Hello,

We make electronics teaching kits and sell them to schools and clubs through specialist dealers. We need a two-wheeled robot that plays table soccer, which pupils build themselves and then program. We expect to sell about 3,000 a year.

Pupils have a soldering iron, screwdrivers and pliers. How a fast motor becomes a slow wheel is one of the lessons, so they must put that stage together themselves. Small surface-mounted parts may arrive fitted.

The robot pushes a 35 mm, 20 g ball over a smooth table. It should reach at least 0.5 m/s at 3.7 V, but never more than 1 m/s, or beginners can't steer it. It must not end up on its back when it is thrown from full speed ahead into reverse or back again. One switch must stop the wheels, even with a USB cable plugged in.

Ready to play, it must fit a tray 175 mm wide, 135 mm long and 75 mm high, and weigh no more than 300 g. One charge should last two hours.

It must take these items, which our dealers stock:
- one flat-top 18650 cell, 18.4 by 65 mm, 3.7 V, 2,600 mAh
- a Nano-format controller, 43.2 by 17.8 mm, with two rows of 15 pins at 2.54 mm, 15.24 mm apart
- a Bluetooth serial module, 37.5 by 15.6 mm, with four pins
- hobby wheels for a 5.4 mm shaft with flats 3.7 mm apart

Please leave some places where pupils can fix their own additions with M2.5 screws. Solder must be lead-free.

The parts of one kit, with its share of the tooling, should cost us no more than 40 euros.

Regards,
Product manager, teaching kits

**Design reasoning**

Positions are in millimetres from the wheel axle and the centre line.

**1. What the table asks of the drive**

I allow 260 g, or 2.55 N. With the centre of mass about 18 ahead of the axle and the front supports 69 ahead, the tyres carry 74% at rest, and all of it when a hard start lifts the nose. At a friction of 1 they then slip at 2.55 N × 32.5 mm / 2 = 0.041 N m a wheel. More torque than that can't push harder. The ball needs next to nothing.

**2. The circuit board is the chassis**

The kit needs circuit boards anyway, so boards also form the frame: a main board, a deck, two upright motor walls and two skids, all 1.6 mm FR4.
- A moulded chassis would add a large mould, which the 40 euros can't easily carry at 3,000 a year.
- A plate of 1.5 mm steel in the main board's outline weighs about 115 g against 29 g, which would take the robot to about 345 g.

The walls replace brackets and spacers. Their tabs sit in plated slots and are soldered, which pupils can do.

**3. The cell goes upstairs**

The cell holder is 76 by 21. Laid across the board between the controller and the skids, it would lengthen the robot from 121 to about 140, and the tray allows 135. So it lies on a deck above the drives. The deck starts 33 ahead of the axle, which leaves the controller open from above. The top of the cell is 68 above the floor.

**4. Motors lie lengthwise**

Motors in line with the axle would take 2 × (27 + 9.5) = 73 of the 108 between the wheels before any gears. Turned through 90 degrees, they leave 57 clear between the walls for the radio, motor bridges and wires.

**5. Four gear steps on two pins**

The motor is a 130 type of 3 ohm and 3.44 mN m/A, with 1.3 ohm of circuit in series.
- Stalled on a full cell: 4.2 V / 4.3 ohm = 0.98 A. Less 0.1 A idle current, that gives 3.0 mN m.
- Free: about 10,400 rpm.

A crown gear and one further pair would give 13 to 1 and 2.7 m/s, far too fast. I use 26/8 × 36/9 × 28/17 × 31/14 = 47.4. That gives 220 rpm, or 0.75 m/s, on a full cell and 0.65 m/s at 3.7 V. At an estimated 57% efficiency the stalled wheel has 3.0 × 47.4 × 0.57 = 81 mN m, about twice what the tyres can use.

Each spur pair has 45 teeth at module 0.5, so all three share a centre distance of 11.25, and two pins serve every gear after the motor's pinion. At stall the last pair carries 81 / 7.75 = 10.5 N. On 2.3 mm of face, with a form factor of 0.3, that is 30 MPa. Acetal and nylon alternate along the train, so no gear meshes with its own material.

The output gear and wheel shaft are one acetal piece. It runs in the outer shell and on the wheel pin, and ends in the 5.4 by 3.7 seat.

**6. Keeping the nose down**

The centre of mass is about 37 high, so a start with more than 2.55 N × 18/37 × 32.5 mm = 0.040 N m from both wheels together lifts the nose, and they can give 0.16. Moving the cell forward would unload the tyres. Instead each wall runs out behind into a heel, 28 behind the axle and 1.5 above the floor, which touches after 3 degrees. The lever then grows to 44, with the centre of mass 38 high. With that lever, the robot goes over only if the tyres grip with more than 44/38 = 1.16 times the weight. Thrown from ahead into reverse, it leans on the skids instead, and (69 − 18)/37 gives 1.4.

**7. Meeting the ball and the floor**

The main board's front edge is straight for 70 mm. Its lower corner is 19.15 above the floor, 1.65 above the ball's middle, so it presses the ball slightly down. Two skids with rounded tips carry the nose. A ball caster would be one more bought part with its own screws. Five 3 mm holes and four 2.6 mm slots along the border take M2.5 screws.

**8. Power, stop and wires**

The deck holds the charger, cell protection, main switch and a 5 V converter for the logic. The motors run from the switched cell voltage. The controller's USB socket feeds only the logic, and the charger, whose own socket isn't drawn (nor are the surface-mounted parts of the deck and main board yet), feeds the cell ahead of the switch, so the switch stops the wheels with or without a cable. A three-way plugged lead joins the boards, and two short wires run to each motor. The black cell lead is soldered on top of the deck, because a gearbox lies 0.5 beneath it.

**9. How the pieces are made**

- **Boards:** etched and routed. Slots are 0.2 wider than the board, which solder fills. Round reliefs beside the tabs let the shoulders seat.
- **Shells, gears, rims, cell holder and motor straps:** injection moulded, with draft on the walls of shells, rims and holder. Both drives share every piece, which saves a second set of moulds.
- **Tyres:** pressed in natural rubber, hollow, and stretched 0.55 in radius over the rim.
- **Cell contacts:** stamped brass, nickel plated. The minus spring is coiled wire. Pupils can't set rivets, so the holder arrives with its contacts riveted in and their leads soldered on.
- **Bought:** motors, pins, screws, cell, controller, radio, sockets, switches, lamps and light sensor. The cell holder's M2 × 6 screws have pan heads with a cross recess, because hex sockets would need a 1.3 mm key. The heads are 1.6 high and stay 0.8 under the cell. The light sensor is a phototransistor, because the RoHS rules bar the cadmium sulphide type from sale in the EU.

**10. Order of assembly**

1. Solder the leaded parts to the main board and the deck, and the skids to the main board.
2. Set the pins in the inner shell, stack and grease the gears, and screw on the outer shell.
3. Press the pinion on the motor, slide the motor in and hook the strap over it.
4. Bolt each drive to its wall while both sides can be reached.
5. Stand both drives in the main board. Ribs 23.4 high keep them upright in the 23.5 gap.
6. Lay on the deck, which squares the walls, and only then solder their tabs and the motor wires.
7. Fit the cell holder, supply plug, radio and controller, then the wheels and the cell.

Wheels, cell, radio and controller pull off by hand for service.

**11. Check against the brief**

| Target | Verdict |
|---|---|
| 175 × 135 × 75 mm | Met: 158 × 121 × 68, over lamps and cell |
| 300 g | 260 g estimated; to be weighed |
| 0.5 to 1 m/s | 0.65 at 3.7 V and 0.75 on a full cell, both unloaded; 0.5 at 3.7 V leaves 1 N for drag, and the skids carry only 0.66 N; to be tested |
| Two hours | 2.6 Ah / 0.9 A = 2.9 h at 0.02 N m a wheel; to be tested |
| Not on its back | Holds to a friction of about 1.16 backward and 1.4 forward by estimate; to be tested |
| Pushes a 35 mm ball | Met: the edge meets it 1.65 above its middle, or about 6 with the nose lifted |
| One switch stops the wheels | Met by the circuit: it cuts the motors' supply, with USB or without |
| Cell, controller, radio, wheel seat | Met: a bay 73 by 18.6, two 15-way sockets 15.24 apart, a 4-way socket with 57 between the walls, and a 5.4 by 3.7 shaft; the left motor's end leaves room for a USB plug up to 11 mm wide |
| Pupils build the gearing | Met: pins, gears and two screws a drive |
| Soldering iron, screwdrivers and pliers are enough | Met: every screw has a cross recess, and the cell contacts arrive riveted |
| M2.5 places | Met: nine |
| Lead-free solder | Met: tin-copper |
| 40 euros | Not costed; prices for parts and moulds, shared over the kits, must be added up before release; the board frame and shared drive pieces serve it, and the riveting of the cell contacts counts in it |

Weak spots:
- The wheel pin stands in a slim ABS pillar. A hand that puts 6 N on a wheel loads the pin with about 21 N. At the pillar's foot that gives 21 × 13.9 / 8.2 = 36 MPa, close to what ABS stands. The pillar must grow from 4.4 to 6 across at its foot, which brings this to 14 MPa.
- Once the deck is soldered, the motor bolts can be turned only from between the walls, with a short or angled screwdriver, so gears are difficult to replace. The lower left bolt can't even come out, because its head meets the radio socket, which must move 3 back.
- The nose does bob on hard starts.

design.py (build123d, millimetres) builds the pieces and their assembly, and ends with product, the parts list, where each made piece names the folder of its shop programs. Its other words: bodies: what moves as one, the first standing still; joins: how the copies of a body hold; joints: a tree, each at 0 in the pose drawn; loose: taken away before the rest moves; couples: gears, screws, belts and cables; rolls: how it runs on the floor; cables: drawn only; order: each copy with the way it comes from, and how far; show: about six seconds of the product at work; along: threaded on before the wire is fixed; beside: lies by the product; yearly: how many are made in a year; spec: the ratings, loads, sizes and flows of such a product; drives: what moves each axis. Part 1 of 2:

FILE: design.py
"""Two-wheeled soccer robot kit. The nose points to -x, the axle lies along y, the robot's left is -y."""
import itertools
import math

from build123d import *


LEFT, RIGHT = -1, 1
SIDES = (LEFT, RIGHT)
UP = (Align.CENTER, Align.CENTER, Align.MIN)
DOWN = (Align.CENTER, Align.CENTER, Align.MAX)
DRAFT = 1  # degrees on moulded walls
LOW_DRAFT = 0.6  # in seats and on thin walls

# Wheels
TYRE_D = 65
WHEEL_W = 25
TRACK = 133
AXLE_Z = TYRE_D / 2
TREAD_BLOCKS = 22
TREAD_DEPTH = 0.8
TYRE_WALL = 2
TYRE_STRETCH = 0.55  # the beads are this much smaller in radius than their seats
RIM_R = 25
RIM_LIP_R = 22.6
RIM_WELL_R = 21.5
RIM_BORE_R = 23.6
RIM_BAND_R = 26  # the raised band between the tyre's beads
RIM_BAND_W = 19.4
SPOKES = 5
SPOKE_ROOT_W = 10.5
SPOKE_TIP_W = 6.5
SPOKE_BACK_Z = 4
SPOKE_WALL = 1.3
DISH_R = 8
DIMPLE_R = 14
HUB_D = 8.6
HUB_PLAY = 0.06
HUB_PRESS = 0.2  # on six crush ribs
CRUSH_RIB_R = 0.35

# Frame: six boards, slotted into each other and soldered
PCB = 1.6
BOARD_W = 100
NOSE_X = -86
TAIL_X = 14  # the main board's rear edge
NOSE_CHAMFER = 15
TAIL_CHAMFER = 3
DECK_GAP = 23.5
DECK_FRONT_X = -33
DECK_CHAMFER = 10
BOARD_TOP = AXLE_Z - DECK_GAP / 2
BOARD_Z = BOARD_TOP - PCB
DECK_Z = BOARD_TOP + DECK_GAP
DECK_TOP = DECK_Z + PCB
BORDER_HOLE = 3
BORDER_SLOT = 2.6
FRONT_ROW_X = -82.5
SIDE_ROW_Y = 46
BORDER_HOLES = [(FRONT_ROW_X, 0), *((x, s * y) for x, y in ((FRONT_ROW_X, 30), (-66, SIDE_ROW_Y)) for s in SIDES)]
BORDER_SLOTS = [slot for s in SIDES for slot in ((FRONT_ROW_X, s * 15, 22, 90), (-54, s * SIDE_ROW_Y, 17, 0))]  # x, y, length, angle
BITE_D = 0.8  # what is left of the panel's perforation on the deck's front edge
BITES = [(DECK_FRONT_X, s * (19 + 2 * k)) for s in SIDES for k in range(10)]
TAB_SLOT = PCB + 0.2  # plated, so that solder fills the play round a tab
ROUTER_D = 1
WALL_FRONT_X = -24
FRONT_TAB_X, REAR_TAB_X = -12.5, 3
WALL_TAB, WALL_TAB_H = 8, PCB + 2
SUNK_TAB_H = PCB - 0.1  # the upper front tab ends under the cell holder
WALL_TABS = [(FRONT_TAB_X, -1, WALL_TAB_H), (REAR_TAB_X, -1, WALL_TAB_H), (FRONT_TAB_X, 1, SUNK_TAB_H), (REAR_TAB_X, 1, WALL_TAB_H)]  # x, down or up, height
HEEL_X, HEEL_R, HEEL_LIFT = 28, 3.5, 1.5  # each wall runs out behind into a heel just above the floor, which stops the nose from rearing
HEEL_PLAY = 0.5  # behind the main board
SKID_ALONG, SKID_ACROSS = 77, 25.5  # on the diagonal that runs out through a front corner
SKID_TAB = 9
SKID_TAB_H = WALL_TAB_H
SKID_SHOULDERS = (-9, 6.5)
SKID_TIP_R = 3.5
SKID_TIP_U = -5
FILLET_L, FILLET_W, FILLET_H = 2.4, 2.2, 1.3  # a solder fillet between a tab and its board
FILLET_PITCH = 4.2

# Gearbox, in its own frame: the wheel shaft is z and points outward, the motor lies along -x, the shells part at z = 0
DRIVE_Y = 39.5
BOX_FRONT, BOX_REAR = -26, 11.4
BOX_H = 22.5
BOX_HALF = 9.4
BOX_WALL = 1.2
BOX_CORNER = 4.5
BOX_INSIDE = BOX_HALF - BOX_WALL
BULKHEAD_X = -23.6
NECK_X = -36.5
NECK_R = 11.15
NECK_FLAT = 8.8
LUG_X, LUG_L, LUG_W = -32, 2, 4  # the face that the strap pulls on
LUG_TOP = 11
LUG_LIP = 0.7
BOLT_X, BOLT_PITCH, BOLT_HOLE = -20.5, 17.5, 3.2  # the usual mounting face of a TT gearmotor
BOLT_L = 25
LOCK_WASHER_D, LOCK_WASHER_BORE, LOCK_WASHER_T = 5.6, 3.1, 1  # DIN 7980, under the head; with it still 2 high, 2.6 of the bolt stands out for the nut
FOOT_XS, FOOT_W, FOOT_PLAY = (-24, 0), 3, 0.05  # ribs on which a drive stands upright between the boards until its wall is soldered
SCREW_X, SCREW_Y = -22.8, 5.2
SCREW_D, SCREW_L, SCREW_SINK = 1.7, 13, 1.5
PEG_AT, PEG_D, PEG_L = 8.3, 1.6, 2
EAR_X, EAR_W, EAR_T = 14.3, 5.4, 1.3
PIN_D, PIN_L = 2, 18
WHEEL_PIN_L = 20  # it reaches past the wheel shaft's shoulder
PIN_PRESS = 0.02  # it only steadies a pin; blind holes keep it at both ends
SEAT_PLAY = 0.12  # round pegs, pin ends and the motor's boss
PINION_PRESS = 0.06  # on a knurl
PIN_PLAY = 0.12
SHAFT_D, SHAFT_FLATS = 5.4, 3.7  # the usual wheel seat of a TT gearmotor
JOURNAL_D, JOURNAL_PLAY = 6, 0.2
SHAFT_SHOULDER = BOX_HALF + 1.5
SHAFT_END = BOX_HALF + 9
WALL_Y = DRIVE_Y - BOX_HALF - PCB / 2

# Gears: 26/8 x 36/9 x 28/17 x 31/14 = 47.4 to 1
MODULE = 0.5
PRESSURE_ANGLE = 20
BACKLASH = 0.06  # taken off each tooth
PINION_T, CROWN_T = 8, 26
CROWN_PINION_T, SECOND_T = 9, 36
SECOND_PINION_T, THIRD_T = 17, 28
THIRD_PINION_T, OUTPUT_T = 14, 31
SHIFT_FAST, SHIFT_SLOW = 0.3, 0.2  # profile shift of the small pinions
CROWN_X = -MODULE * (THIRD_PINION_T + OUTPUT_T) / 2
PINION_L = 4.5
END_PLAY = 0.15
CROWN_Z = (-4.1, -2.8, -1.65, 1.4)  # back, tooth root, tooth tip, end of the pinion
CROWN_RING = (6.3, 7.4)
SECOND_Z = (-1.3, -1.1, 0.95, 5.2)  # collar, wheel from and to, end of the pinion
THIRD_Z = (CROWN_Z[3] + END_PLAY, 3.1, 5, BOX_INSIDE - END_PLAY)
OUTPUT_Z = (SECOND_Z[3] + END_PLAY, 5.6, 7.9, BOX_INSIDE - END_PLAY)
GATE_WELL_D, GATE_WELL_DEPTH = 2.4, 0.6  # in a wheel's back, beside its thrust collar: the gate's vestige stays under the face
CLUSTER_GATE_R, OUTPUT_GATE_R = 3.4, 4.8
CLUSTER_COLLAR_R = 2.1
WHEEL_TURN = 3 * 360 / OUTPUT_T

# 130 can motor and its strap
MOTOR_X = -25
MOTOR_D, MOTOR_FLATS = 20, 15
MOTOR_CAN, MOTOR_CAP = 20, 5
MOTOR_BOSS_D, MOTOR_BOSS_L = 6, 1.6
MOTOR_TAIL_D, MOTOR_TAIL_L = 10, 2
MOTOR_SHAFT_D, MOTOR_SHAFT_L = 2, 9.5
MOTOR_TAG_X, MOTOR_TAG_Y, MOTOR_TAG_L = -21.5, 5.8, 2.4
MOTOR_PLAY = 0.1
MOTOR_END = MOTOR_X - MOTOR_CAN - MOTOR_CAP
STRAP_T, STRAP_W = 1, 9
STRAP_RING_D = 16
STRAP_END_W, STRAP_FLARE_X = 11, (-40, -36)  # the legs widen round their windows
STRAP_END_X = -28.5
STRAP_STRETCH = 0.5

# Cell holder, in its own frame: the cell lies along x, plus at +x
CELL_D, CELL_L = 18.4, 65  # 18650, flat top
CELL_SLEEVE_D, CELL_SLEEVE_T = 13, 0.15  # the sleeve laps over the minus end as far as this diameter
CELL_CAP_D = 8
HOLDER_X = -19
HOLDER_L, HOLDER_W, HOLDER_H = 76, 21, 19.2
HOLDER_END, HOLDER_FLOOR = 1.5, 1.5
HOLDER_INSIDE = CELL_D + 0.2
HOLDER_SIDE_H = 13.5
HOLDER_CORNER, HOLDER_EDGE = 3, 0.8
LIP_CORNER = 1.5
LIP_FROM, LIP_TO = 8, 31
LIP_GRIP = 0.7
HOLDER_SCREW_AT, HOLDER_SCREW_HOLE = 18, 2.2
SADDLE_AT, SADDLE_L, SADDLE_T, SADDLE_H = 26, 9, 0.9, 2.4  # they keep the cell off the screws
CELL_Z = HOLDER_FLOOR + SADDLE_H + CELL_D / 2
CONTACT_T, CONTACT_D = 0.3, 7.5
CONTACT_TAIL = (6, 3.8)  # where the lead is soldered: across, and above the holder's underside
EYELET_D, EYELET_HOLE = 2.5, 2.6
EYELET_HEAD_D, EYELET_HEAD_H, EYELET_RIM = 4.5, 0.8, 0.1  # a dome, on which the cell's cap bears
CONTACT_X = HOLDER_L / 2 - HOLDER_END - CONTACT_T
CELL_PLUS_X = CONTACT_X - EYELET_HEAD_H
RAMP_W, RAMP_PROUD = 3, 0.6  # leads the cell over the plus contact's edge, and stays 0.5 behind the dome
RAMP_Z = CELL_Z + CONTACT_D / 2 + 0.25
RAMP_WINDOW = (6, 5)  # in the floor
SPRING_D, SPRING_WIRE, SPRING_COILS = 6.5, 0.6, 3
SPRING_FITTED = CONTACT_X + CELL_PLUS_X - CELL_L + CELL_SLEEVE_T
SPRING_FREE = 10.3

# Parts that stand on the boards
PITCH = 2.54
LEAD_HOLE, THIN_LEAD_HOLE, SWITCH_LEG_HOLE = 1, 0.8, 1.5
SOCKET_H = 8.5
HEADER_H = 2.5
HEADER_PIN = 0.64
NANO_X = -57.7
NANO_L, NANO_W, NANO_ROWS, NANO_PINS = 43.2, 17.8, 6 * PITCH, 15  # Arduino Nano format
FRONT_SOCKET = (-77.6, 0)
SIDE_SOCKET = (-67.5, 28.5)
RADIO_SOCKET = (-20, -17)  # angled and open to the rear, so that the radio lies flat under the deck
ANGLED_REACH = 1.5  # from an angled header's holes to its plastic
RADIO_L, RADIO_W = 37.5, 15.6  # HC-06 on its usual carrier board
TEST_HOLES = ((-64.5, -34.5), (-64.5, -42))
BUTTON_AT = (-58, -31.5)
BUTTON_LEGS = (6.5, 4.5)
BUTTON_TRAVEL = 0.25
LIGHT_SENSOR_AT = (-61, -40.5)
TILT_AT = (-64.5, 24.5)
TILT_PITCH = 2
LAMP_ALONG, LAMP_ACROSS = 82.6, 29.7
PILOT_AT = (-30.9, 15.3)
SWITCH_AT = (0.5, -1)
SWITCH_PINS, SWITCH_LEGS, SWITCH_TRAVEL = (-2, 0, 2), (-4.1, 4.1), 2
PLUG_AT = (9.5, 19.5)
PLUG_PITCH, PLUG_H = 2.5, 9.8  # JST XH
WIRE_D = 1.1
WIRE_HOLE = 1.2
MOTOR_PADS = ((-30, 19), (-34, 19))  # right side; the left is its mirror image
SUPPLY_PADS = ((-27, 9), (-27, 6), (-27, 3))
CELL_PLUS_PAD, CELL_MINUS_PAD = (-31, 32), (-21, -42.5)
MINUS_LAND_L, MINUS_LAND_W, MINUS_JOINT_H = 4.5, 2.6, 1.4  # the black lead is soldered on top of the deck: a gearbox lies close under it

BALL_D = 35
SHOT = 120
BALL_AT = (NOSE_X - BALL_D / 2 - 0.3, 35)


def slope(degrees):
    return math.tan(math.radians(degrees))


def polar(r, degrees):
    return r * math.cos(math.radians(degrees)), r * math.sin(math.radians(degrees))


def corner(side, along, across):
    """A point near a front corner: along its diagonal, and across it toward the middle of the nose."""
    return -(along + across) / math.sqrt(2), side * (along - across) / math.sqrt(2)


def outward(side):
    """The direction of a front corner's diagonal, in degrees from +x."""
    return 180 - side * 45


def row(at, count, pitch=PITCH, angle=90):
    """Evenly spaced points about a middle."""
    return [tuple(a + d for a, d in zip(at, polar((k - (count - 1) / 2) * pitch, angle))) for k in range(count)]


# ---------------------------------------------------------------- boards

def tab_slot(x, y, tab, angle):
    return x, y, tab + TAB_SLOT - 0.55, angle


WALL_SLOTS = [tab_slot(x, s * WALL_Y, WALL_TAB, 0) for x in (FRONT_TAB_X, REAR_TAB_X) for s in SIDES]
SKID_SLOTS = [tab_slot(*corner(s, SKID_ALONG, SKID_ACROSS), SKID_TAB, outward(s)) for s in SIDES]
NANO_HOLES = [p for s in SIDES for p in row((NANO_X + s * NANO_ROWS / 2, 0), NANO_PINS)]
LAMP_HOLES = {s: row(corner(s, LAMP_ALONG, LAMP_ACROSS), 2, angle=outward(s) + 90) for s in SIDES}
BUTTON_HOLES = [(BUTTON_AT[0] + i * BUTTON_LEGS[0] / 2, BUTTON_AT[1] + j * BUTTON_LEGS[1] / 2) for j in (1, -1) for i in (-1, 1)]


def board_outline(front, chamfer_size):
    half = [(front, BOARD_W / 2 - chamfer_size), (front + chamfer_size, BOARD_W / 2), (TAIL_X - TAIL_CHAMFER, BOARD_W / 2), (TAIL_X, BOARD_W / 2 - TAIL_CHAMFER)]
    return [(x, -y) for x, y in half] + half[::-1]


def slots(places, width):
    with BuildSketch(mode=Mode.PRIVATE) as cut:
        for x, y, length, angle in places:
            with Locations((x, y)):
                SlotOverall(length, width, rotation=angle)
    return cut.sketch


def make_main_board():
    with BuildPart() as board:
        with BuildSketch():
            Polygon(*board_outline(NOSE_X, NOSE_CHAMFER), align=None)
            add(slots(BORDER_SLOTS, BORDER_SLOT), mode=Mode.SUBTRACT)
            add(slots(WALL_SLOTS + SKID_SLOTS, TAB_SLOT), mode=Mode.SUBTRACT)
            with Locations(*BORDER_HOLES):
                Circle(BORDER_HOLE / 2, mode=Mode.SUBTRACT)
            with Locations(*NANO_HOLES, *row(FRONT_SOCKET, 4), *row(SIDE_SOCKET, 3, angle=0), *row(RADIO_SOCKET, 4), *BUTTON_HOLES):
                Circle(LEAD_HOLE / 2, mode=Mode.SUBTRACT)
            with Locations(*LAMP_HOLES[LEFT], *LAMP_HOLES[RIGHT], *row(TILT_AT, 2, TILT_PITCH), *row(LIGHT_SENSOR_AT, 2, angle=0), *TEST_HOLES):
                Circle(THIN_LEAD_HOLE / 2, mode=Mode.SUBTRACT)
            with Locations(*SUPPLY_PADS, *((x, s * y) for x, y in MOTOR_PADS for s in SIDES)):
                Circle(WIRE_HOLE / 2, mode=Mode.SUBTRACT)
        extrude(amount=PCB)
    return board.part


def make_deck():
    with BuildPart() as deck:
        with BuildSketch():
            Polygon(*board_outline(DECK_FRONT_X, DECK_CHAMFER), align=None)
            add(slots(WALL_SLOTS, TAB_SLOT), mode=Mode.SUBTRACT)
            with Locations(*BITES):
                Circle(BITE_D / 2, mode=Mode.SUBTRACT)
            with Locations(*row((HOLDER_X, 0), 2, 2 * HOLDER_SCREW_AT)):
                Circle(HOLDER_SCREW_HOLE / 2, mode=Mode.SUBTRACT)
            with Locations(*row(PILOT_AT, 2), *((SWITCH_AT[0], SWITCH_AT[1] + y) for y in SWITCH_PINS)):
                Circle(THIN_LEAD_HOLE / 2, mode=Mode.SUBTRACT)
            with Locations(*row(PLUG_AT, 3, PLUG_PITCH)):
                Circle(LEAD_HOLE / 2, mode=Mode.SUBTRACT)
            with Locations(*((SWITCH_AT[0], SWITCH_AT[1] + y) for y in SWITCH_LEGS)):
                Circle(SWITCH_LEG_HOLE / 2, mode=Mode.SUBTRACT)
            with Locations(CELL_PLUS_PAD):
                Circle(WIRE_HOLE / 2, mode=Mode.SUBTRACT)
        extrude(amount=PCB)
    return deck.part


def tab(length, height):
    """A tab that stands on y = 0, with lead-in corners."""
    with BuildSketch(mode=Mode.PRIVATE) as outline:
        Rectangle(length, height, align=(Align.CENTER, Align.MIN))
        chamfer(outline.vertices().group_by(Axis.Y)[-1], 0.4)
    return outline.sketch


def make_motor_wall():
    """Carries a gearbox and the deck; the axle is its origin. Left and right are the same piece."""
    rear, half, behind = TAIL_X - TAIL_CHAMFER, DECK_GAP / 2, TAIL_X + HEEL_PLAY
    tip = (HEEL_X, HEEL_LIFT + HEEL_R - AXLE_Z)
    front, sole, back = ((tip[0] + u, tip[1] + v) for u, v in (polar(HEEL_R, angle) for angle in (-135, -90, 25)))
    with BuildPart() as wall:
        with BuildSketch():
            with BuildLine():
                Polyline(back, (rear, half), (WALL_FRONT_X, half), (WALL_FRONT_X, -half), (behind, -half), (behind, -half - 6), front)
                ThreePointArc(front, sole, back)
            make_face()
            with Locations((behind, -half)):
                Circle(ROUTER_D, mode=Mode.SUBTRACT)
            for x, way, height in WALL_TABS:
                with Locations(Location((x, way * half), 90 - way * 90)):
                    add(tab(WALL_TAB, height))
                    with GridLocations(WALL_TAB + ROUTER_D, 0, 2, 1):
                        Circle(ROUTER_D / 2, mode=Mode.SUBTRACT)  # reliefs let the shoulders seat
            with Locations(*row((BOLT_X, 0), 2, BOLT_PITCH)):
                Circle(BOLT_HOLE / 2, mode=Mode.SUBTRACT)
        extrude(amount=PCB)
    return wall.part


def make_skid():
    """A fin under a front corner; its shoulders lie on y = 0."""
    inner, outer = SKID_SHOULDERS
    tip = (SKID_TIP_U, SKID_TIP_R - BOARD_Z)
    heel, toe = ((tip[0] + u, tip[1] + v) for u, v in (polar(SKID_TIP_R, 180), polar(SKID_TIP_R, -30)))
    with BuildPart() as skid:
        with BuildSketch():
            with BuildLine():
                Polyline(toe, (outer, -3), (outer, 0), (inner, 0), heel)
                ThreePointArc(heel, (tip[0], -BOARD_Z), toe)
            make_face()
            add(tab(SKID_TAB, SKID_TAB_H))
            with GridLocations(SKID_TAB + ROUTER_D, 0, 2, 1):
                Circle(ROUTER_D / 2, mode=Mode.SUBTRACT)
        extrude(amount=PCB)
    return skid.part


def make_solder_fillet():
    """Lies in the corner between a board (z = 0) and a tab (y = 0)."""
    with BuildPart() as bead:
        with BuildSketch(Plane.YZ):
            with BuildLine():
                Polyline((FILLET_W, 0), (0, 0), (0, FILLET_H))
                SagittaArc((0, FILLET_H), (FILLET_W, 0), 0.3)
            make_face()
        extrude(amount=FILLET_L / 2, both=True)
    return bead.part


def make_lead_joint():
    """The solder round a lead that lies along x on a land."""
    with BuildPart() as joint:
        with BuildSketch():
            SlotOverall(MINUS_LAND_L, MINUS_LAND_W)
        extrude(amount=MINUS_JOINT_H)
        fillet(joint.edges().group_by(Axis.Z)[-1], MINUS_LAND_W / 2 - 0.1)
    return joint.part


# ---------------------------------------------------------------- gearbox

def can_section(radius, half_flats):
    """The outline of a can motor across its axis: a circle with two flats."""
    with BuildSketch(mode=Mode.PRIVATE) as section:
        Circle(radius)
        Rectangle(2 * radius + 1, 2 * half_flats, mode=Mode.INTERSECT)
    return section.sketch


def shell_outside():
    """What both shells share on the outside: box, neck, ear and strap hook."""
    with BuildPart(mode=Mode.PRIVATE) as neck:
        with BuildSketch(Plane.YZ.offset(NECK_X)):
            add(can_section(NECK_R, NECK_FLAT))
        extrude(amount=BOX_FRONT + 0.5 - NECK_X)
        split(bisect_by=Plane.XY)
        split(bisect_by=Plane((NECK_X, 0, 0), z_dir=(1, 0, -slope(DRAFT))))
    with BuildPart(mode=Mode.PRIVATE) as shell:
        with BuildSketch() as plan:
            with Locations((BOX_FRONT, 0)):
                Rectangle(BOX_REAR - BOX_FRONT, BOX_H, align=(Align.MIN, Align.CENTER))
            fillet(plan.vertices().group_by(Axis.X)[-1], BOX_CORNER)
        extrude(amount=BOX_HALF, taper=LOW_DRAFT)
        chamfer(shell.faces().sort_by(Axis.Z)[-1].edges(), 0.3)
        add(neck.part)
        with BuildSketch():
            with Locations((EAR_X - 0.5, 0)):
                RectangleRounded(EAR_W + 1, EAR_W, 1.5)
            with Locations((BOX_REAR, 0)):
                Rectangle(3, EAR_W)
        extrude(amount=EAR_T)
        seat = NECK_FLAT + STRAP_T + 0.2
        with BuildSketch(Plane.XZ):  # hook for the strap, with a ramp toward the motor
            Polygon((LUG_X - LUG_L, NECK_FLAT - 0.2), (LUG_X, NECK_FLAT - 0.2), (LUG_X, seat), (LUG_X + LUG_LIP, seat), (LUG_X + LUG_LIP, LUG_TOP),
                    (LUG_X - LUG_L / 2, LUG_TOP), (LUG_X - LUG_L, NECK_FLAT + 0.6), align=None)
        extrude(amount=LUG_W / 2, both=True)
    return shell.part


def hook_window():
    """The window in the neck through which the mould forms the hook's underside."""
    with BuildPart(mode=Mode.PRIVATE) as window:
        with BuildSketch(Plane.XZ):
            low, seat = MOTOR_FLATS / 2 - 0.5, NECK_FLAT + STRAP_T + 0.2
            Polygon((LUG_X, low), (LUG_X + 1.3, low), (LUG_X + 1.1, seat), (LUG_X, seat), align=None)
        extrude(amount=LUG_W / 2 + 0.3, both=True)
    return window.part


def shell_half():
    """A hollow shell with the motor's seat, the gear room and the mounting holes."""
    with BuildPart(mode=Mode.PRIVATE) as seat:
        with BuildSketch(Plane.YZ.offset(MOTOR_X + 0.1)):
            add(can_section(MOTOR_D / 2 + MOTOR_PLAY, MOTOR_FLATS / 2 + MOTOR_PLAY))
        extrude(amount=NECK_X - MOTOR_X - 1)
        split(bisect_by=Plane((MOTOR_X, 0, MOTOR_FLATS / 2), z_dir=(-1, 0, -slope(LOW_DRAFT))))
    with BuildPart(mode=Mode.PRIVATE) as shell:
        add(shell_outside())
        add(seat.part, mode=Mode.SUBTRACT)
        add(hook_window(), mode=Mode.SUBTRACT)
        with BuildSketch():  # gear room; the corners stay solid for screws and pegs
            y, rear = BOX_H / 2 - BOX_WALL, BOX_REAR - BOX_WALL
            half = [(BULKHEAD_X, 3.3), (BOLT_X - 0.5, 3.3), (BOLT_X + 2.9, 7.6), (BOLT_X + 2.9, y), (PEG_AT - 3.8, y), (rear, PEG_AT - 4)]
            Polygon(*[(a, -b) for a, b in half], *half[::-1], align=None)
        extrude(amount=BOX_INSIDE, taper=LOW_DRAFT, mode=Mode.SUBTRACT)
        with Locations(((MOTOR_X + BULKHEAD_X) / 2, 0, 0)):
            Cylinder((MOTOR_BOSS_D + SEAT_PLAY) / 2, 3, rotation=(0, 90, 0), mode=Mode.SUBTRACT)  # centres the motor
        with Locations(*row((BOLT_X, 0), 2, BOLT_PITCH)):
            Cone(BOLT_HOLE / 2 + BOX_HALF * slope(LOW_DRAFT), BOLT_HOLE / 2, BOX_HALF, align=UP, mode=Mode.SUBTRACT)
        with Locations((EAR_X, 0)):
            Cylinder(1.5, EAR_T, align=UP, mode=Mode.SUBTRACT)
    return shell.part


def outer_bosses():
    """The shaft's bearing collar and the cap over the crown pin."""
    with BuildPart(mode=Mode.PRIVATE) as bosses:
        with Locations((0, 0, BOX_HALF)):
            Cone(4.5, 4.3, 1, align=UP)
        with Locations((CROWN_X, 0, BOX_HALF)):
            Cone(2.2, 2, 1.6, align=UP)
    return bosses.part


def make_outer_shell():
    with BuildPart() as shell:
        add(shell_half())
        add(outer_bosses())
        with BuildSketch():
            with Locations(*((x, s * (DECK_GAP / 2 - FOOT_PLAY - BOX_WALL / 2)) for x in FOOT_XS for s in SIDES)):
                Rectangle(FOOT_W, BOX_WALL)
        extrude(amount=BOX_INSIDE, taper=LOW_DRAFT)
        with Locations((0, 0, BOX_INSIDE)):
            Cylinder((JOURNAL_D + JOURNAL_PLAY) / 2, 3, align=UP, mode=Mode.SUBTRACT)
            Cone((JOURNAL_D + JOURNAL_PLAY) / 2 + 0.3, (JOURNAL_D + JOURNAL_PLAY) / 2, 0.3, align=UP, mode=Mode.SUBTRACT)
        with Locations((CROWN_X, 0, BOX_INSIDE)):
            Cylinder((PIN_D + SEAT_PLAY) / 2, PIN_L - 2 * BOX_INSIDE + 0.4, align=UP, mode=Mode.SUBTRACT)
            Cone((PIN_D + SEAT_PLAY) / 2 + 0.3, (PIN_D + SEAT_PLAY) / 2, 0.3, align=UP, mode=Mode.SUBTRACT)
        with Locations(*((SCREW_X, s * SCREW_Y, BOX_HALF) for s in SIDES)):
            CounterBoreHole(SCREW_D / 2 + 0.1, SCREW_D + 0.05, SCREW_SINK, BOX_HALF)
        with Locations(*row((PEG_AT, 0), 2, 2 * PEG_AT)):
            Cylinder(PEG_D / 2, PEG_L, align=DOWN)
            with Locations((0, 0, BOX_WALL)):
                Cone(0.9, 1, BOX_HALF - BOX_WALL, align=UP, mode=Mode.SUBTRACT)  # cored corners
        chamfer(shell.edges().group_by(Axis.Z)[0], 0.3)
    return shell.part


def make_inner_shell():
    """Drawn like the outer shell, open toward -z; it is turned over in the gearbox."""
    with BuildPart() as shell:
        add(shell_half())
        for x, top in ((CROWN_X, END_PLAY - CROWN_Z[0]), (0, END_PLAY - SECOND_Z[0])):  # pillars for the two pins
            with Locations((x, 0, top)):
                Cone(2.1, 2.1 + (BOX_INSIDE - top) * slope(DRAFT), BOX_INSIDE - top, align=UP)
                Cylinder((PIN_D - PIN_PRESS) / 2, BOX_INSIDE - top, align=UP, mode=Mode.SUBTRACT)
                Cone(PIN_D / 2 + 0.3, (PIN_D - PIN_PRESS) / 2, 0.3, align=UP, mode=Mode.SUBTRACT)
        with Locations(*row((SCREW_X, 0), 2, 2 * SCREW_Y)):
            Cylinder(0.65, SCREW_L + SCREW_SINK - BOX_HALF + 1.4, align=UP, mode=Mode.SUBTRACT)  # pilot holes
        with Locations(*row((PEG_AT, 0), 2, 2 * PEG_AT)):
            Cylinder((PEG_D + SEAT_PLAY) / 2, PEG_L + 1, align=UP, mode=Mode.SUBTRACT)
    return shell.part


def gear_outline(teeth, shift=0.0, first=0.0, addendum=1.0):
    """Involute teeth, the first of them at the given angle."""
    angle = math.radians(PRESSURE_ANGLE)
    base = MODULE * teeth / 2 * math.cos(angle)
    root, tip = MODULE * (teeth / 2 - 1.25 + shift), MODULE * (teeth / 2 + addendum + shift)
    start = max(base, root)

    def half(r):
        local = math.acos(min(base / r, 1))
        thickness = MODULE * (math.pi / 2 + 2 * shift * math.tan(angle)) - BACKLASH
        return math.degrees(thickness / (MODULE * teeth) + math.tan(angle) - angle - math.tan(local) + local)

    with BuildSketch(mode=Mode.PRIVATE) as outline:
        with BuildLine():
            for k in range(teeth):
                at = first + k * 360 / teeth
                for s in SIDES:
                    ThreePointArc(*(polar(r, at + s * half(r)) for r in (start, (start + tip) / 2, tip)))
                    if root < start:
                        Line(polar(root, at + s * half(start)), polar(start, at + s * half(start)))
                Line(polar(tip, at - half(tip)), polar(tip, at + half(tip)))
                Line(polar(root, at + half(start)), polar(root, at + 360 / teeth - half(start)))
        make_face()
    return outline.sketch


def pin_bore(low, high):
    """A running bore for a gear pin, with a lead-in at its lower end."""
    r = (PIN_D + PIN_PLAY) / 2
    with BuildPart(mode=Mode.PRIVATE) as bore:
        with Locations((0, 0, low)):
            Cylinder(r, high - low, align=UP)
            Cone(r + 0.3, r, 0.3, align=UP)
    return bore.part


def gate_well(r, back):
    """Sinks a pin gate into the back of a wheel."""
    with BuildPart(mode=Mode.PRIVATE) as well:
        with Locations((r, 0, back)):
            Cone(GATE_WELL_D / 2, GATE_WELL_D / 2 - 0.2, GATE_WELL_DEPTH, align=UP)
    return well.part


def make_pinion():
    with BuildPart() as pinion:
        with BuildSketch():
            add(gear_outline(PINION_T, SHIFT_FAST, addendum=0.9))
            Circle((MOTOR_SHAFT_D - PINION_PRESS) / 2, mode=Mode.SUBTRACT)
        extrude(amount=PINION_L)
        Cone(MOTOR_SHAFT_D / 2 + 0.15, (MOTOR_SHAFT_D - PINION_PRESS) / 2, 0.3, align=UP, mode=Mode.SUBTRACT)
    return pinion.part


def make_crown_gear():
    back, root, tip, top = CROWN_Z
    with BuildPart(mode=Mode.PRIVATE) as tooth:  # its flanks flatten outward, as on every face gear
        for r, foot, land in zip(CROWN_RING, (0.52, 0.78), (0.18, 0.12)):
            with BuildSketch(Plane.YZ.offset(r)):
                Polygon((-foot, root), (foot, root), (land, tip), (-land, tip), align=None)
        loft(ruled=True)
    with BuildPart() as gear:
        with Locations((0, 0, back)):
            Cylinder(CROWN_RING[1] + 0.1, root - back, align=UP)
        with PolarLocations(0, CROWN_T, 180 / CROWN_T):
            add(tooth.part)
        with BuildSketch(Plane.XY.offset(root)):
            add(gear_outline(CROWN_PINION_T, SHIFT_FAST, addendum=0.9))
        extrude(amount=top - root)
        add(pin_bore(back, top), mode=Mode.SUBTRACT)
    return gear.part


def cluster_gear(levels, wheel, pinion):
    collar, low, high, top = levels
    with BuildPart(mode=Mode.PRIVATE) as gear:
        with BuildSketch(Plane.XY.offset(low)):
            add(wheel)
        extrude(amount=high - low)
        with BuildSketch(Plane.XY.offset(high)):
            add(pinion)
        extrude(amount=top - high)
        with Locations((0, 0, collar)):
            Cylinder(CLUSTER_COLLAR_R, low - collar, align=UP)
        add(pin_bore(collar, top), mode=Mode.SUBTRACT)
        add(gate_well(CLUSTER_GATE_R, low), mode=Mode.SUBTRACT)
    return gear.part


def make_second_gear():
    return cluster_gear(SECOND_Z, gear_outline(SECOND_T, -SHIFT_FAST, 180 / SECOND_T), gear_outline(SECOND_PINION_T, 0, 180, 0.9))


def make_third_gear():
    return cluster_gear(THIRD_Z, gear_outline(THIRD_T, 0, 180 / THIRD_T), gear_outline(THIRD_PINION_T, SHIFT_SLOW, 0, 0.9))


def make_output_gear():
    collar, low, high, top = OUTPUT_Z
    with BuildPart() as gear:
        with BuildSketch(Plane.XY.offset(low)):
            add(gear_outline(OUTPUT_T, -SHIFT_SLOW))
        extrude(amount=high - low)
        with Locations((0, 0, high)):
            Cylinder(3.9, top - high, align=UP)  # thrust collars
        with Locations((0, 0, collar)):
            Cylinder(3.4, low - collar, align=UP)
            Cylinder(JOURNAL_D / 2, SHAFT_SHOULDER - collar, align=UP)
        with BuildSketch(Plane.XY.offset(SHAFT_SHOULDER)):  # two flats drive the wheel
            add(can_section(SHAFT_D / 2, SHAFT_FLATS / 2))
        extrude(amount=SHAFT_END - SHAFT_SHOULDER, taper=LOW_DRAFT)
        chamfer(gear.edges().group_by(Axis.Z)[-1], 0.3)
        add(pin_bore(collar, WHEEL_PIN_L - BOX_INSIDE + 0.5), mode=Mode.SUBTRACT)
        add(gate_well(OUTPUT_GATE_R, low), mode=Mode.SUBTRACT)
        with Locations((0, 0, SHAFT_END)):
            Cylinder(0.85, 4.5, align=DOWN, mode=Mode.SUBTRACT)  # cored for an even wall
    return gear.part


def strap_front_view():
    """The strap as seen along the motor: a ring between two legs that narrow a little."""
    reach = NECK_FLAT + STRAP_T + 0.5
    with BuildSketch(mode=Mode.PRIVATE) as view:
        Polygon(*((i * (STRAP_W / 2 + (0.15 if j == 0 else 0)), j * reach) for i, j in ((1, -1), (1, 0), (1, 1), (-1, 1), (-1, 0), (-1, -1))), align=None)
        Circle(STRAP_RING_D / 2)
    return view.sketch


def strap_side_view(grow, end):
    """The U that lies round the motor; grow = 0 is its inner face."""
    front, flat = MOTOR_END - grow, NECK_FLAT + 0.05 + grow
    half = [(front + 0.1 * bool(grow), MOTOR_FLATS / 2 + 0.3 + grow), (NECK_X - 1, flat), (end, flat + (end - NECK_X + 1) * slope(LOW_DRAFT))]
    with BuildSketch(mode=Mode.PRIVATE) as view:
        Polygon((front, 0), *((x, -z) for x, z in half), *half[::-1], align=None)
        fillet([v for v in view.vertices() if v.X < MOTOR_END + 1 and abs(v.Y) > 1], 2 + grow)
    return view.sketch


def strap_windows():
    """The windows that go over the hooks."""
    with BuildPart(mode=Mode.PRIVATE) as windows:
        with BuildSketch():
            with Locations((LUG_X - STRAP_STRETCH, 0)):
                RectangleRounded(LUG_L + 1.2, LUG_W + 1, 0.3, align=(Align.MAX, Align.CENTER))
        extrude(amount=LUG_TOP, both=True)
    return windows.part


def make_motor_strap():
    narrow, wide = STRAP_FLARE_X
    with BuildPart(mode=Mode.PRIVATE) as band:
        with BuildSketch(Plane.XZ):
            add(strap_side_view(STRAP_T, STRAP_END_X + 1))
            add(strap_side_view(0, STRAP_END_X + 2), mode=Mode.SUBTRACT)
        extrude(amount=STRAP_RING_D, both=True)
    with BuildPart(mode=Mode.PRIVATE) as ends:
        add(band.part)
        with BuildSketch() as plan:
            half = [(narrow, STRAP_W / 2 - 0.1), (wide, STRAP_END_W / 2), (STRAP_END_X, STRAP_END_W / 2)]
            Polygon(*[(x, -y) for x, y in half], *half[::-1], align=None)
            fillet([v for v in plan.vertices() if v.X > narrow + 1], 2)
        extrude(amount=LUG_TOP, both=True, mode=Mode.INTERSECT)
    with BuildPart() as strap:
        add(band.part)
        with BuildSketch(Plane.YZ.offset(wide)):
            add(strap_front_view())
            Circle(MOTOR_TAIL_D / 2 + 0.15, mode=Mode.SUBTRACT)
        extrude(amount=MOTOR_END - wide - 2, mode=Mode.INTERSECT)
        add(ends.part)
        add(strap_windows(), mode=Mode.SUBTRACT)
    return strap.part


# ---------------------------------------------------------------- wheel

def make_rim():
    """Five spokes round a dished centre. The wheel's middle is z = 0, the outside +z."""
    face = WHEEL_W / 2
    hub_end = DRIVE_Y + SHAFT_SHOULDER - TRACK / 2
    band, lean = RIM_BAND_W / 2, slope(LOW_DRAFT)
    dish = [(0, face - 4.8), (DISH_R * 0.55, face - 4), (DISH_R, face - 1.6)]
    spoke = [(DISH_R + 1.5, face - 1.5), (DIMPLE_R + 1, face - 2), (RIM_WELL_R, face - 3.5)]
    with BuildSketch(mode=Mode.PRIVATE) as windows:
        Circle(RIM_WELL_R - 0.3)
        with PolarLocations(0, SPOKES):
            Polygon((0, -SPOKE_ROOT_W * 0.62), (RIM_WELL_R, -SPOKE_TIP_W / 2), (RIM_WELL_R, SPOKE_TIP_W / 2), (0, SPOKE_ROOT_W * 0.62), align=None, mode=Mode.SUBTRACT)
        fillet([v for v in windows.vertices() if math.hypot(v.X, v.Y) < DIMPLE_R], 2.5)
        fillet([v for v in windows.vertices() if math.hypot(v.X, v.Y) > RIM_WELL_R - 1], 1)
    with BuildPart(mode=Mode.PRIVATE) as hollow:  # the spokes and the dish are hollow from behind
        with BuildSketch(Plane.XZ):
            with BuildLine():
                ThreePointArc(*((r, z - 1.8) for r, z in dish))
                Polyline((DISH_R, dish[2][1] - 1.8), (DIMPLE_R + 1, spoke[1][1] - 1.8), (RIM_WELL_R, spoke[2][1] - 1.8), (RIM_WELL_R + 0.1, SPOKE_BACK_Z), (0, SPOKE_BACK_Z), (0, dish[0][1] - 1.8))
            make_face()
        revolve(axis=Axis.Z)
        with BuildSketch(Plane.XY.offset(SPOKE_BACK_Z)):
            add([offset(window, SPOKE_WALL, mode=Mode.PRIVATE) for window in windows.faces()])
        extrude(amount=face, taper=-2 * DRAFT, mode=Mode.SUBTRACT)
    with BuildPart() as rim:
        with BuildSketch(Plane.XZ) as section:
            with BuildLine():
                ThreePointArc(*dish)
                Line(dish[2], spoke[0])
                ThreePointArc(*spoke)
                Polyline(spoke[2], (RIM_LIP_R - 0.6, face - 0.6), (RIM_LIP_R, face), (RIM_R - 0.4, face), (RIM_R, face - 0.4), (RIM_R + 0.05, band), (RIM_BAND_R - band * lean, band - 0.6),
                         (RIM_BAND_R, 0), (RIM_BAND_R - band * lean, 0.6 - band), (RIM_R + 0.05, -band), (RIM_R, 0.4 - face), (RIM_R - 0.4, -face),
                         (RIM_BORE_R + 0.2, -face), (RIM_BORE_R, SPOKE_BACK_Z), (0, SPOKE_BACK_Z), dish[0])
            make_face()
            fillet([v for v in section.vertices() if abs(v.X - DISH_R) < 0.01], 1.5)
        revolve(axis=Axis.Z)
        add(hollow.part, mode=Mode.SUBTRACT)
        with BuildSketch(Plane.XY.offset(SPOKE_BACK_Z)):
            add(windows.sketch)
        extrude(amount=spoke[0][1] - SPOKE_BACK_Z + 0.2, taper=-1.5 * DRAFT, mode=Mode.SUBTRACT)
        with Locations((0, 0, spoke[1][1] + 0.9)), PolarLocations(DIMPLE_R, SPOKES):
            Sphere(1.3, mode=Mode.SUBTRACT)
        with Locations((0, 0, hub_end)):
            length = dish[0][1] - 0.5 - hub_end
            Cone(HUB_D / 2, HUB_D / 2 + length * lean, length, align=UP)
            Cone(1.65, 1.45, dish[0][1] - 1.8 - hub_end, align=UP, mode=Mode.SUBTRACT)
        with BuildSketch(Plane.XY.offset(hub_end)):  # takes the TT shaft, 5.4 with flats 3.7 apart
            add(can_section((SHAFT_D + HUB_PLAY) / 2, (SHAFT_FLATS + HUB_PLAY) / 2))
            with GridLocations(SHAFT_D - HUB_PRESS + 2 * CRUSH_RIB_R, 0, 2, 1):
                Circle(CRUSH_RIB_R, mode=Mode.SUBTRACT)
            with GridLocations(2.6, SHAFT_FLATS - HUB_PRESS + 2 * CRUSH_RIB_R, 2, 2):
                Circle(CRUSH_RIB_R, mode=Mode.SUBTRACT)
        extrude(amount=SHAFT_END - SHAFT_SHOULDER + 0.3, taper=LOW_DRAFT, mode=Mode.SUBTRACT)
        with Locations((0, 0, hub_end)):
            Cone(SHAFT_D / 2 + 0.3, 1.4, 1, align=UP, mode=Mode.SUBTRACT)  # lead-in
    return rim.part


def tyre_section(inset, width, bore, shoulder):
    """From the bore out to a spherical crown that lies so far under the top of the tread."""
    half = width / 2
    edge = math.sqrt((TYRE_D / 2 - inset) ** 2 - half ** 2)
    with BuildSketch(mode=Mode.PRIVATE) as section:
        with BuildLine():
            ThreePointArc((edge, -half), (TYRE_D / 2 - inset, 0), (edge, half))
            Polyline((edge, half), (bore, half), (bore, -half), (edge, -half))
        make_face()
        fillet([v for v in section.vertices() if v.X > bore + 1 and abs(v.Y) > 1], shoulder)
    return section.sketch


def make_tyre():
    """A hollow tyre with two rows of slanted blocks that form arrows, and square shoulder blocks."""
    inner = TYRE_D / 2 - TREAD_DEPTH - TYRE_WALL
    with BuildPart(mode=Mode.PRIVATE) as crown:
        with BuildSketch(Plane.YZ):
            add(tyre_section(0, WHEEL_W, RIM_R, 3))
        revolve(axis=Axis.Z)
    with BuildPart(mode=Mode.PRIVATE) as blocks:
        with BuildSketch(Plane.YZ.offset(inner - 3)) as pattern:
            Polygon((-2.1, 0.7), (4.7, 0.7), (2, 6.4), (-4.8, 6.4), align=None)
            Polygon((-5.2, 7.6), (1, 7.6), (1, 11), (-5.2, 11), align=None)
            fillet(pattern.vertices(), 0.6)
            mirror(about=Plane.XZ)
        extrude(amount=7)
        add(crown.part, mode=Mode.INTERSECT)
    with BuildPart() as tyre:
        with BuildSketch(Plane.XZ):
            add(tyre_section(TREAD_DEPTH, WHEEL_W, RIM_R - TYRE_STRETCH, 2.2))
        revolve(axis=Axis.Z)
        with PolarLocations(0, TREAD_BLOCKS):
            add(blocks.part)
        with BuildSketch(Plane.XZ):  # hollow
            add(tyre_section(TREAD_DEPTH + TYRE_WALL, RIM_BAND_W + 0.2, RIM_R - 1, 0.8))
        revolve(axis=Axis.Z, mode=Mode.SUBTRACT)
    return tyre.part


# ---------------------------------------------------------------- cell holder

def lip_cores():
    """The rooms under the four lips, which the mould forms through windows in the floor."""
    inside, grip = HOLDER_INSIDE / 2, CELL_D / 2 - LIP_GRIP
    touch = CELL_Z + math.sqrt(inside ** 2 - grip ** 2)
    with BuildPart(mode=Mode.PRIVATE) as cores:
        with BuildSketch(Plane.YZ.offset(LIP_FROM - 0.4)):
            Polygon((inside - 3.3, 0), (inside + 0.27, 0), (inside + 0.13, CELL_Z + 1.4), (grip, touch + 0.2), (grip - 0.6, touch + 0.2), align=None)
            mirror(about=Plane.YZ)
        extrude(amount=LIP_TO - LIP_FROM + 0.8)
        with BuildSketch(Plane.XZ):
            Polygon((LIP_FROM - 0.3, 0), (LIP_TO + 0.3, 0), (LIP_TO, HOLDER_H), (LIP_FROM, HOLDER_H), align=None)
        extrude(amount=HOLDER_W, both=True, mode=Mode.INTERSECT)
        mirror(about=Plane.YZ)
    return cores.part


def ramp_core():
    """The room under the ramp, which the mould forms through a window in the floor."""
    wall = HOLDER_L / 2 - HOLDER_END + 0.1
    with BuildPart(mode=Mode.PRIVATE) as core:
        for z, length, width in ((0, *RAMP_WINDOW), (RAMP_Z, RAMP_PROUD + 0.6, RAMP_W + 0.3)):
            with BuildSketch(Plane.XY.offset(z)):
                with Locations((wall + (RAMP_Z - z) * slope(LOW_DRAFT), 0)):
                    Rectangle(length, width, align=(Align.MAX, Align.CENTER))
        loft(ruled=True)
    return core.part


def end_wall_holes(side, length=HOLDER_END + 1):
    """For an eyelet and a lead."""
    with BuildPart(mode=Mode.PRIVATE) as holes:
        with BuildSketch(Plane.YZ.offset(side * (HOLDER_L / 2 - HOLDER_END - 0.1))):
            with Locations((0, CELL_Z)):
                Circle(EYELET_HOLE / 2)
            with Locations((side * CONTACT_TAIL[0], CONTACT_TAIL[1])):
                Circle(0.9)
        extrude(amount=side * length)
    return holes.part


def make_cell_holder():
    inner, grip, lean = HOLDER_L / 2 - HOLDER_END, CELL_D / 2 - LIP_GRIP, slope(LOW_DRAFT)
    with BuildPart(mode=Mode.PRIVATE) as pocket:
        with BuildSketch(Plane.XY.offset(HOLDER_FLOOR)):
            Rectangle(2 * (inner - CELL_D / 2 * lean), HOLDER_INSIDE)
        extrude(amount=HOLDER_H, taper=-LOW_DRAFT)
        for start in (LIP_FROM, -LIP_TO):  # the lips lean in over the cell
            with BuildSketch(Plane.YZ.offset(start)):
                Polygon((HOLDER_W / 2, CELL_Z - 2), (HOLDER_W / 2, HOLDER_H + 0.5), (grip + 0.1, HOLDER_H + 0.5), (grip, CELL_Z + 2.3), align=None)
                mirror(about=Plane.YZ)
            extrude(amount=LIP_TO - LIP_FROM, mode=Mode.SUBTRACT)
    with BuildSketch(mode=Mode.PRIVATE) as lip:
        Polygon((LIP_FROM + 0.2, HOLDER_SIDE_H), (LIP_TO - 0.2, HOLDER_SIDE_H), (LIP_TO - 1.8, HOLDER_H + 0.1), (LIP_FROM + 1.8, HOLDER_H + 0.1), align=None)
        fillet(lip.vertices().group_by(Axis.Y)[-1], LIP_CORNER)
    with BuildPart() as holder:
        with BuildSketch():
            Rectangle(HOLDER_L + 2 * CELL_Z * lean, HOLDER_W)
        extrude(amount=HOLDER_H, taper=LOW_DRAFT)
        fillet(holder.edges().group_by(Axis.Z)[-1].filter_by(Axis.X), HOLDER_CORNER)
        fillet([edge for edge in holder.edges() if abs(edge.center().X) > inner and edge.center().Z > 1], HOLDER_EDGE)
        add(pocket.part, mode=Mode.SUBTRACT)
        with BuildSketch(Plane.XZ):  # the side walls are low between the lips, so that fingers reach the cell
            top = HOLDER_H + 1
            Polygon((0, HOLDER_SIDE_H), (inner + 0.1, HOLDER_SIDE_H), (inner + 0.25, top), (0, top), align=None)
            add(lip.sketch, mode=Mode.SUBTRACT)
            mirror(about=Plane.YZ)
        extrude(amount=HOLDER_W, both=True, mode=Mode.SUBTRACT)
        with BuildSketch(Plane.XY.offset(HOLDER_FLOOR)):
            with GridLocations(2 * SADDLE_AT, 0, 2, 1):
                SlotOverall(SADDLE_L, SADDLE_T, rotation=90)
        extrude(amount=SADDLE_H, taper=2 * DRAFT)
        with BuildSketch(Plane.XZ):
            Polygon((inner + 0.4, RAMP_Z), (inner + 0.4, HOLDER_H - 0.2), (inner + 0.2, HOLDER_H - 0.2), (inner - RAMP_PROUD, RAMP_Z + 0.4), (inner - RAMP_PROUD, RAMP_Z), align=None)
        extrude(amount=RAMP_W / 2, both=True)
        add([lip_cores(), ramp_core()], mode=Mode.SUBTRACT)
        add([end_wall_holes(s) for s in SIDES], mode=Mode.SUBTRACT)
        with Locations(*((s * HOLDER_SCREW_AT, 0, HOLDER_FLOOR) for s in SIDES)):
            Cylinder(HOLDER_SCREW_HOLE / 2, HOLDER_FLOOR, align=DOWN, mode=Mode.SUBTRACT)
    return holder.part


CONTACT_LEAD = (CONTACT_TAIL[0], CONTACT_TAIL[1] - CELL_Z)
CONTACT_LEAD_HOLE = 1
CONTACT_TAIL_W = 3.2


def make_cell_contact():
    """A disc behind the eyelet, with a solder tail."""
    with BuildPart() as contact:
        with BuildSketch() as outline:
            Circle(CONTACT_D / 2)
            SlotCenterPoint(Vector(CONTACT_LEAD) / 2, CONTACT_LEAD, CONTACT_TAIL_W)
            fillet([v for v in outline.vertices() if abs(math.hypot(v.X, v.Y) - CONTACT_D / 2) < 0.01 and v.Y < -0.1], 0.8)
            Circle(EYELET_HOLE / 2, mode=Mode.SUBTRACT)
            with Locations(CONTACT_LEAD):
                Circle(CONTACT_LEAD_HOLE / 2, mode=Mode.SUBTRACT)
        extrude(amount=CONTACT_T)
    return contact.part


def make_cell_spring():
    with BuildPart() as spring:
        with BuildSketch():
            Circle(SPRING_D / 2)
            Circle(SPRING_D / 2 - SPRING_WIRE, mode=Mode.SUBTRACT)
        extrude(amount=SPRING_FITTED)
    return spring.part


# ---------------------------------------------------------------- bought parts

def make_eyelet():
    """As set: the domed head under z = 0, the hollow end rolled over beyond the wall."""
    grip, head = CONTACT_T + HOLDER_END, EYELET_HEAD_D / 2
    dome = (head ** 2 + (EYELET_HEAD_H - EYELET_RIM) ** 2) / (2 * (EYELET_HEAD_H - EYELET_RIM))
    with BuildPart() as eyelet:
        with BuildSketch(Plane.XZ):
            with BuildLine():
                RadiusArc((head, -EYELET_RIM), (0, -EYELET_HEAD_H), dome)
                Polyline((0, -EYELET_HEAD_H), (0, grip), (EYELET_D / 2, grip), (EYELET_D / 2, 0), (head, 0), (head, -EYELET_RIM))
            make_face()
        revolve(axis=Axis.Z)
        with Locations((0, 0, grip)):
            Cylinder(2.2, 0.7, align=UP)
        fillet(eyelet.edges().group_by(Axis.Z)[-1], 0.55)
        with Locations((0, 0, CONTACT_T)):
            Cylinder(EYELET_D / 2 - 0.3, 2 * grip, align=UP, mode=Mode.SUBTRACT)
    return eyelet.part


def make_cell():
    """The plus cap is level with the sleeve."""
    with BuildPart() as cell:
        Cylinder(CELL_D / 2, CELL_L, align=UP)
        fillet(cell.edges().filter_by(GeomType.CIRCLE), 0.8)
        Cylinder(CELL_SLEEVE_D / 2, CELL_SLEEVE_T, align=UP, mode=Mode.SUBTRACT)
        with BuildSketch(Plane.XY.offset(CELL_L)):
            Circle(CELL_CAP_D / 2 + 1.2)
            Circle(CELL_CAP_D / 2, mode=Mode.SUBTRACT)
        extrude(amount=-1, mode=Mode.SUBTRACT)
    return cell.part


def pan_screw(d, length, head_d, head_h, point):
    with BuildPart(mode=Mode.PRIVATE) as screw:
        Cylinder(head_d / 2, head_h, align=UP)
        fillet(screw.edges().group_by(Axis.Z)[-1], 0.5 * head_h)
        Cylinder(d / 2, length, align=DOWN)
        chamfer(screw.edges().group_by(Axis.Z)[0], point)
        with Locations((0, 0, head_h)), PolarLocations(0, 2, angular_range=180):
            Box(0.5 * head_d, 0.12 * head_d, 0.6 * head_h, align=DOWN, mode=Mode.SUBTRACT)  # cross recess
    return screw.part


def make_motor_bolt():
    return pan_screw(3, BOLT_L, 5.6, 2.4, 0.35)


def make_shell_screw():
    return pan_screw(SCREW_D, SCREW_L, 3.2, 1.4, 0.65)


def make_holder_screw():
    return pan_screw(2, 6, 4, 1.6, 0.25)


def hex_nut(d, flats, height):
    with BuildPart(mode=Mode.PRIVATE) as nut:
        Cylinder(0.58 * flats, height, align=UP)
        chamfer(nut.edges().filter_by(GeomType.CIRCLE), 0.06 * flats)
        with BuildSketch():
            RegularPolygon(flats / 2, 6, major_radius=False)
            Circle(d / 2, mode=Mode.SUBTRACT)
        extrude(amount=height, mode=Mode.INTERSECT)
    return nut.part


def make_motor_nut():
    return hex_nut(3, 5.5, 2.4)


def make_holder_nut():
    with BuildPart() as nut:
        add(hex_nut(2, 4, 1.6))
        with Locations((0, 0, 1.6)):
            Cone(1.9, 1.6, 0.6, align=UP)  # collar round the nylon ring
            Cylinder(1, 0.6, align=UP, mode=Mode.SUBTRACT)
    return nut.part


def make_lock_washer():
    """Drawn pressed flat."""
    with BuildPart() as washer:
        with BuildSketch():
            Circle(LOCK_WASHER_D / 2)
            Circle(LOCK_WASHER_BORE / 2, mode=Mode.SUBTRACT)
            Rectangle(LOCK_WASHER_D, 0.3, align=(Align.MIN, Align.CENTER), mode=Mode.SUBTRACT)
        extrude(amount=LOCK_WASHER_T)
    return washer.part


def dowel_pin(length):
    with BuildPart(mode=Mode.PRIVATE) as pin:
        Cylinder(PIN_D / 2, length, align=UP)
        chamfer(pin.edges().filter_by(GeomType.CIRCLE), 0.2)
    return pin.part


def make_gear_pin():
    return dowel_pin(PIN_L)


def make_wheel_pin():
    return dowel_pin(WHEEL_PIN_L)


def make_motor_can():
    """The front face is x = 0, the shaft points to +x."""
    with BuildPart() as can:
        with BuildSketch(Plane.YZ):
            add(can_section(MOTOR_D / 2, MOTOR_FLATS / 2))
        extrude(amount=-MOTOR_CAN)
        fillet(can.faces().sort_by(Axis.X)[-1].edges(), 0.9)
        with BuildSketch(Plane.YZ):
            Circle(MOTOR_BOSS_D / 2)
        extrude(amount=MOTOR_BOSS_L)
        with Locations(*((0.8 - MOTOR_CAN, s * MOTOR_D / 2, 0) for s in SIDES)):
            Box(1.6, 1, 3.5, mode=Mode.SUBTRACT)  # crimps that hold the end cap
        Cylinder(MOTOR_SHAFT_D / 2 + 0.02, 3 * MOTOR_CAN, rotation=(0, 90, 0), mode=Mode.SUBTRACT)
    return can.part


def make_motor_cap():
    with BuildPart() as cap:
        with BuildSketch(Plane.YZ.offset(-MOTOR_CAN)):
            add(can_section(MOTOR_D / 2, MOTOR_FLATS / 2))
        extrude(amount=-MOTOR_CAP)
        fillet(cap.faces().sort_by(Axis.X)[0].edges(), 2)
        with BuildSketch(Plane.YZ.offset(-MOTOR_CAN - MOTOR_CAP)):
            Circle(MOTOR_TAIL_D / 2)
        extrude(amount=-MOTOR_TAIL_L)
        chamfer(cap.faces().sort_by(Axis.X)[0].edges(), 0.4)
        with Locations(*((-MOTOR_CAN - 2.5, s * MOTOR_D / 2, 0) for s in SIDES)):
            Box(5, 1.6, 3.5, mode=Mode.SUBTRACT)  # way for the crimping tool
        Cylinder(MOTOR_SHAFT_D / 2 + 0.02, 3 * MOTOR_CAN, rotation=(0, 90, 0), mode=Mode.SUBTRACT)
    return cap.part


def make_motor_tags():
    with BuildPart() as tags:
        with Locations(*((MOTOR_TAG_X, s * MOTOR_TAG_Y, -MOTOR_FLATS / 2) for s in SIDES)):
            Box(0.3, 1.6, MOTOR_TAG_L, align=DOWN)
    return tags.part


def make_motor_shaft():
    with BuildPart() as shaft:
        with BuildSketch(Plane.YZ.offset(MOTOR_SHAFT_L)):
            Circle(MOTOR_SHAFT_D / 2)
        extrude(amount=-(MOTOR_SHAFT_L + MOTOR_CAN + MOTOR_CAP + MOTOR_TAIL_L))
        chamfer(shaft.edges().filter_by(GeomType.CIRCLE), 0.3)
        with BuildSketch(Plane.YZ.offset(MOTOR_SHAFT_L)):  # straight knurl for the pinion
            with PolarLocations(MOTOR_SHAFT_D / 2, 12):
                RegularPolygon(0.1, 4)
        extrude(amount=-PINION_L, mode=Mode.SUBTRACT)
    return shaft.part


def socket_strip(count):
    """A female header along y, 2.54 pitch; its springs grip 0.64 square pins."""
    with BuildPart(mode=Mode.PRIVATE) as strip:
        Box(HEADER_H, count * PITCH, SOCKET_H, align=UP)
        with GridLocations(0, PITCH, 1, count):
            Box(0.3, 0.6, 3, align=DOWN)
            with Locations((0, 0, SOCKET_H)):
                Box(HEADER_PIN - 0.02, HEADER_PIN - 0.02, 6.5, align=DOWN, mode=Mode.SUBTRACT)
                Cone(0.45, 0.85, 0.5, align=DOWN, mode=Mode.SUBTRACT)
    return strip.part


def make_long_socket():
    return socket_strip(NANO_PINS)


def make_short_socket():
    return socket_strip(4)


def make_side_socket():
    return socket_strip(3)


def make_radio_socket():
    """An angled female header that lies on the board and opens toward +x; its holes lie about the origin."""
    with BuildPart() as socket:
        with Locations((ANGLED_REACH, 0, 0)):
            Box(SOCKET_H, 4 * PITCH, HEADER_H, align=(Align.MIN, Align.CENTER, Align.MIN))
        with Locations((0, 0, HEADER_H / 2)), GridLocations(0, PITCH, 1, 4):
            Box(0.3, 0.6, HEADER_H / 2 + 3, align=DOWN)
            Box(ANGLED_REACH, 0.6, 0.3, align=(Align.MIN, Align.CENTER, Align.MAX))
            with Locations(Location((ANGLED_REACH + SOCKET_H, 0, 0), (0, 90, 0))):
                Box(HEADER_PIN - 0.02, HEADER_PIN - 0.02, 6.5, align=DOWN, mode=Mode.SUBTRACT)
                Cone(0.45, 0.85, 0.5, align=DOWN, mode=Mode.SUBTRACT)
    return socket.part


NANO_TOP = HEADER_H + PCB
NANO_ICSP = Location((0, NANO_L / 2 - 2.7, NANO_TOP))
NANO_CHIP = Location((0, -6, NANO_TOP), 45)


def make_controller_board():
    """The controller's parts share one origin, on the top of its sockets."""
    with BuildPart() as board:
        with BuildSketch(Plane.XY.offset(HEADER_H)):
            Rectangle(NANO_W, NANO_L)
            with GridLocations(NANO_ROWS, 16 * PITCH, 2, 2):
                Circle(0.9, mode=Mode.SUBTRACT)
            with GridLocations(NANO_ROWS, PITCH, 2, NANO_PINS):
                Rectangle(HEADER_PIN, HEADER_PIN, mode=Mode.SUBTRACT)
        extrude(amount=PCB)
    return board.part


def make_controller_plastics():
    """Header bars, processor, programming header and regulator."""
    with BuildPart() as parts:
        with BuildSketch():
            with GridLocations(NANO_ROWS, 0, 2, 1):
                Rectangle(HEADER_H, NANO_PINS * PITCH)
            with GridLocations(NANO_ROWS, PITCH, 2, NANO_PINS):
                Rectangle(HEADER_PIN, HEADER_PIN, mode=Mode.SUBTRACT)
        extrude(amount=HEADER_H)
        with Locations(NANO_CHIP):
            Box(7, 7, 1.2, align=UP)
        with Locations(NANO_ICSP):
            Box(3 * PITCH, 2 * PITCH, HEADER_H, align=UP)
        with Locations((0, 11, HEADER_H), (0, -8, HEADER_H)):
            Box(6.5, 3.8, 1.6, align=DOWN)
    return parts.part


def make_controller_metal():
    """Pins with their solder cones, the processor's leads, the reset button and the mini USB socket."""
    with BuildPart() as metal:
        with Locations((0, 0, NANO_TOP)), GridLocations(NANO_ROWS, PITCH, 2, NANO_PINS):
            Box(HEADER_PIN, HEADER_PIN, NANO_TOP + 6, align=DOWN)
            Cone(0.95, 0.3, 1.1, align=UP)
        with Locations(NANO_ICSP), Locations((0, 0, HEADER_H)), GridLocations(PITCH, PITCH, 3, 2):
            Box(HEADER_PIN, HEADER_PIN, 6, align=UP)
        with Locations(NANO_CHIP), PolarLocations(4, 4), GridLocations(0, 0.8, 1, 8):
            Box(1, 0.4, 0.6, align=UP)
        with Locations((0, 5, NANO_TOP)):
            Box(6, 3.6, 1.6, align=UP)
            Box(2.8, 1.4, 2.3, align=UP)
        with BuildSketch(Plane.XZ.offset(NANO_L / 2 + 1.4)):
            with Locations((0, NANO_TOP + 2)):
                RectangleRounded(7.7, 4, 0.6)
        extrude(amount=-9.2)
        with Locations((0, -NANO_L / 2 - 1.4, NANO_TOP + 2)):
            Box(6.9, 12, 3.1, mode=Mode.SUBTRACT)
    return metal.part


def make_controller_lamps():
    with BuildPart() as lamps:
        with Locations((0, 11.5, NANO_TOP)), GridLocations(2.2, 0, 4, 1):
            Box(1.25, 2, 0.8, align=UP)
    return lamps.part
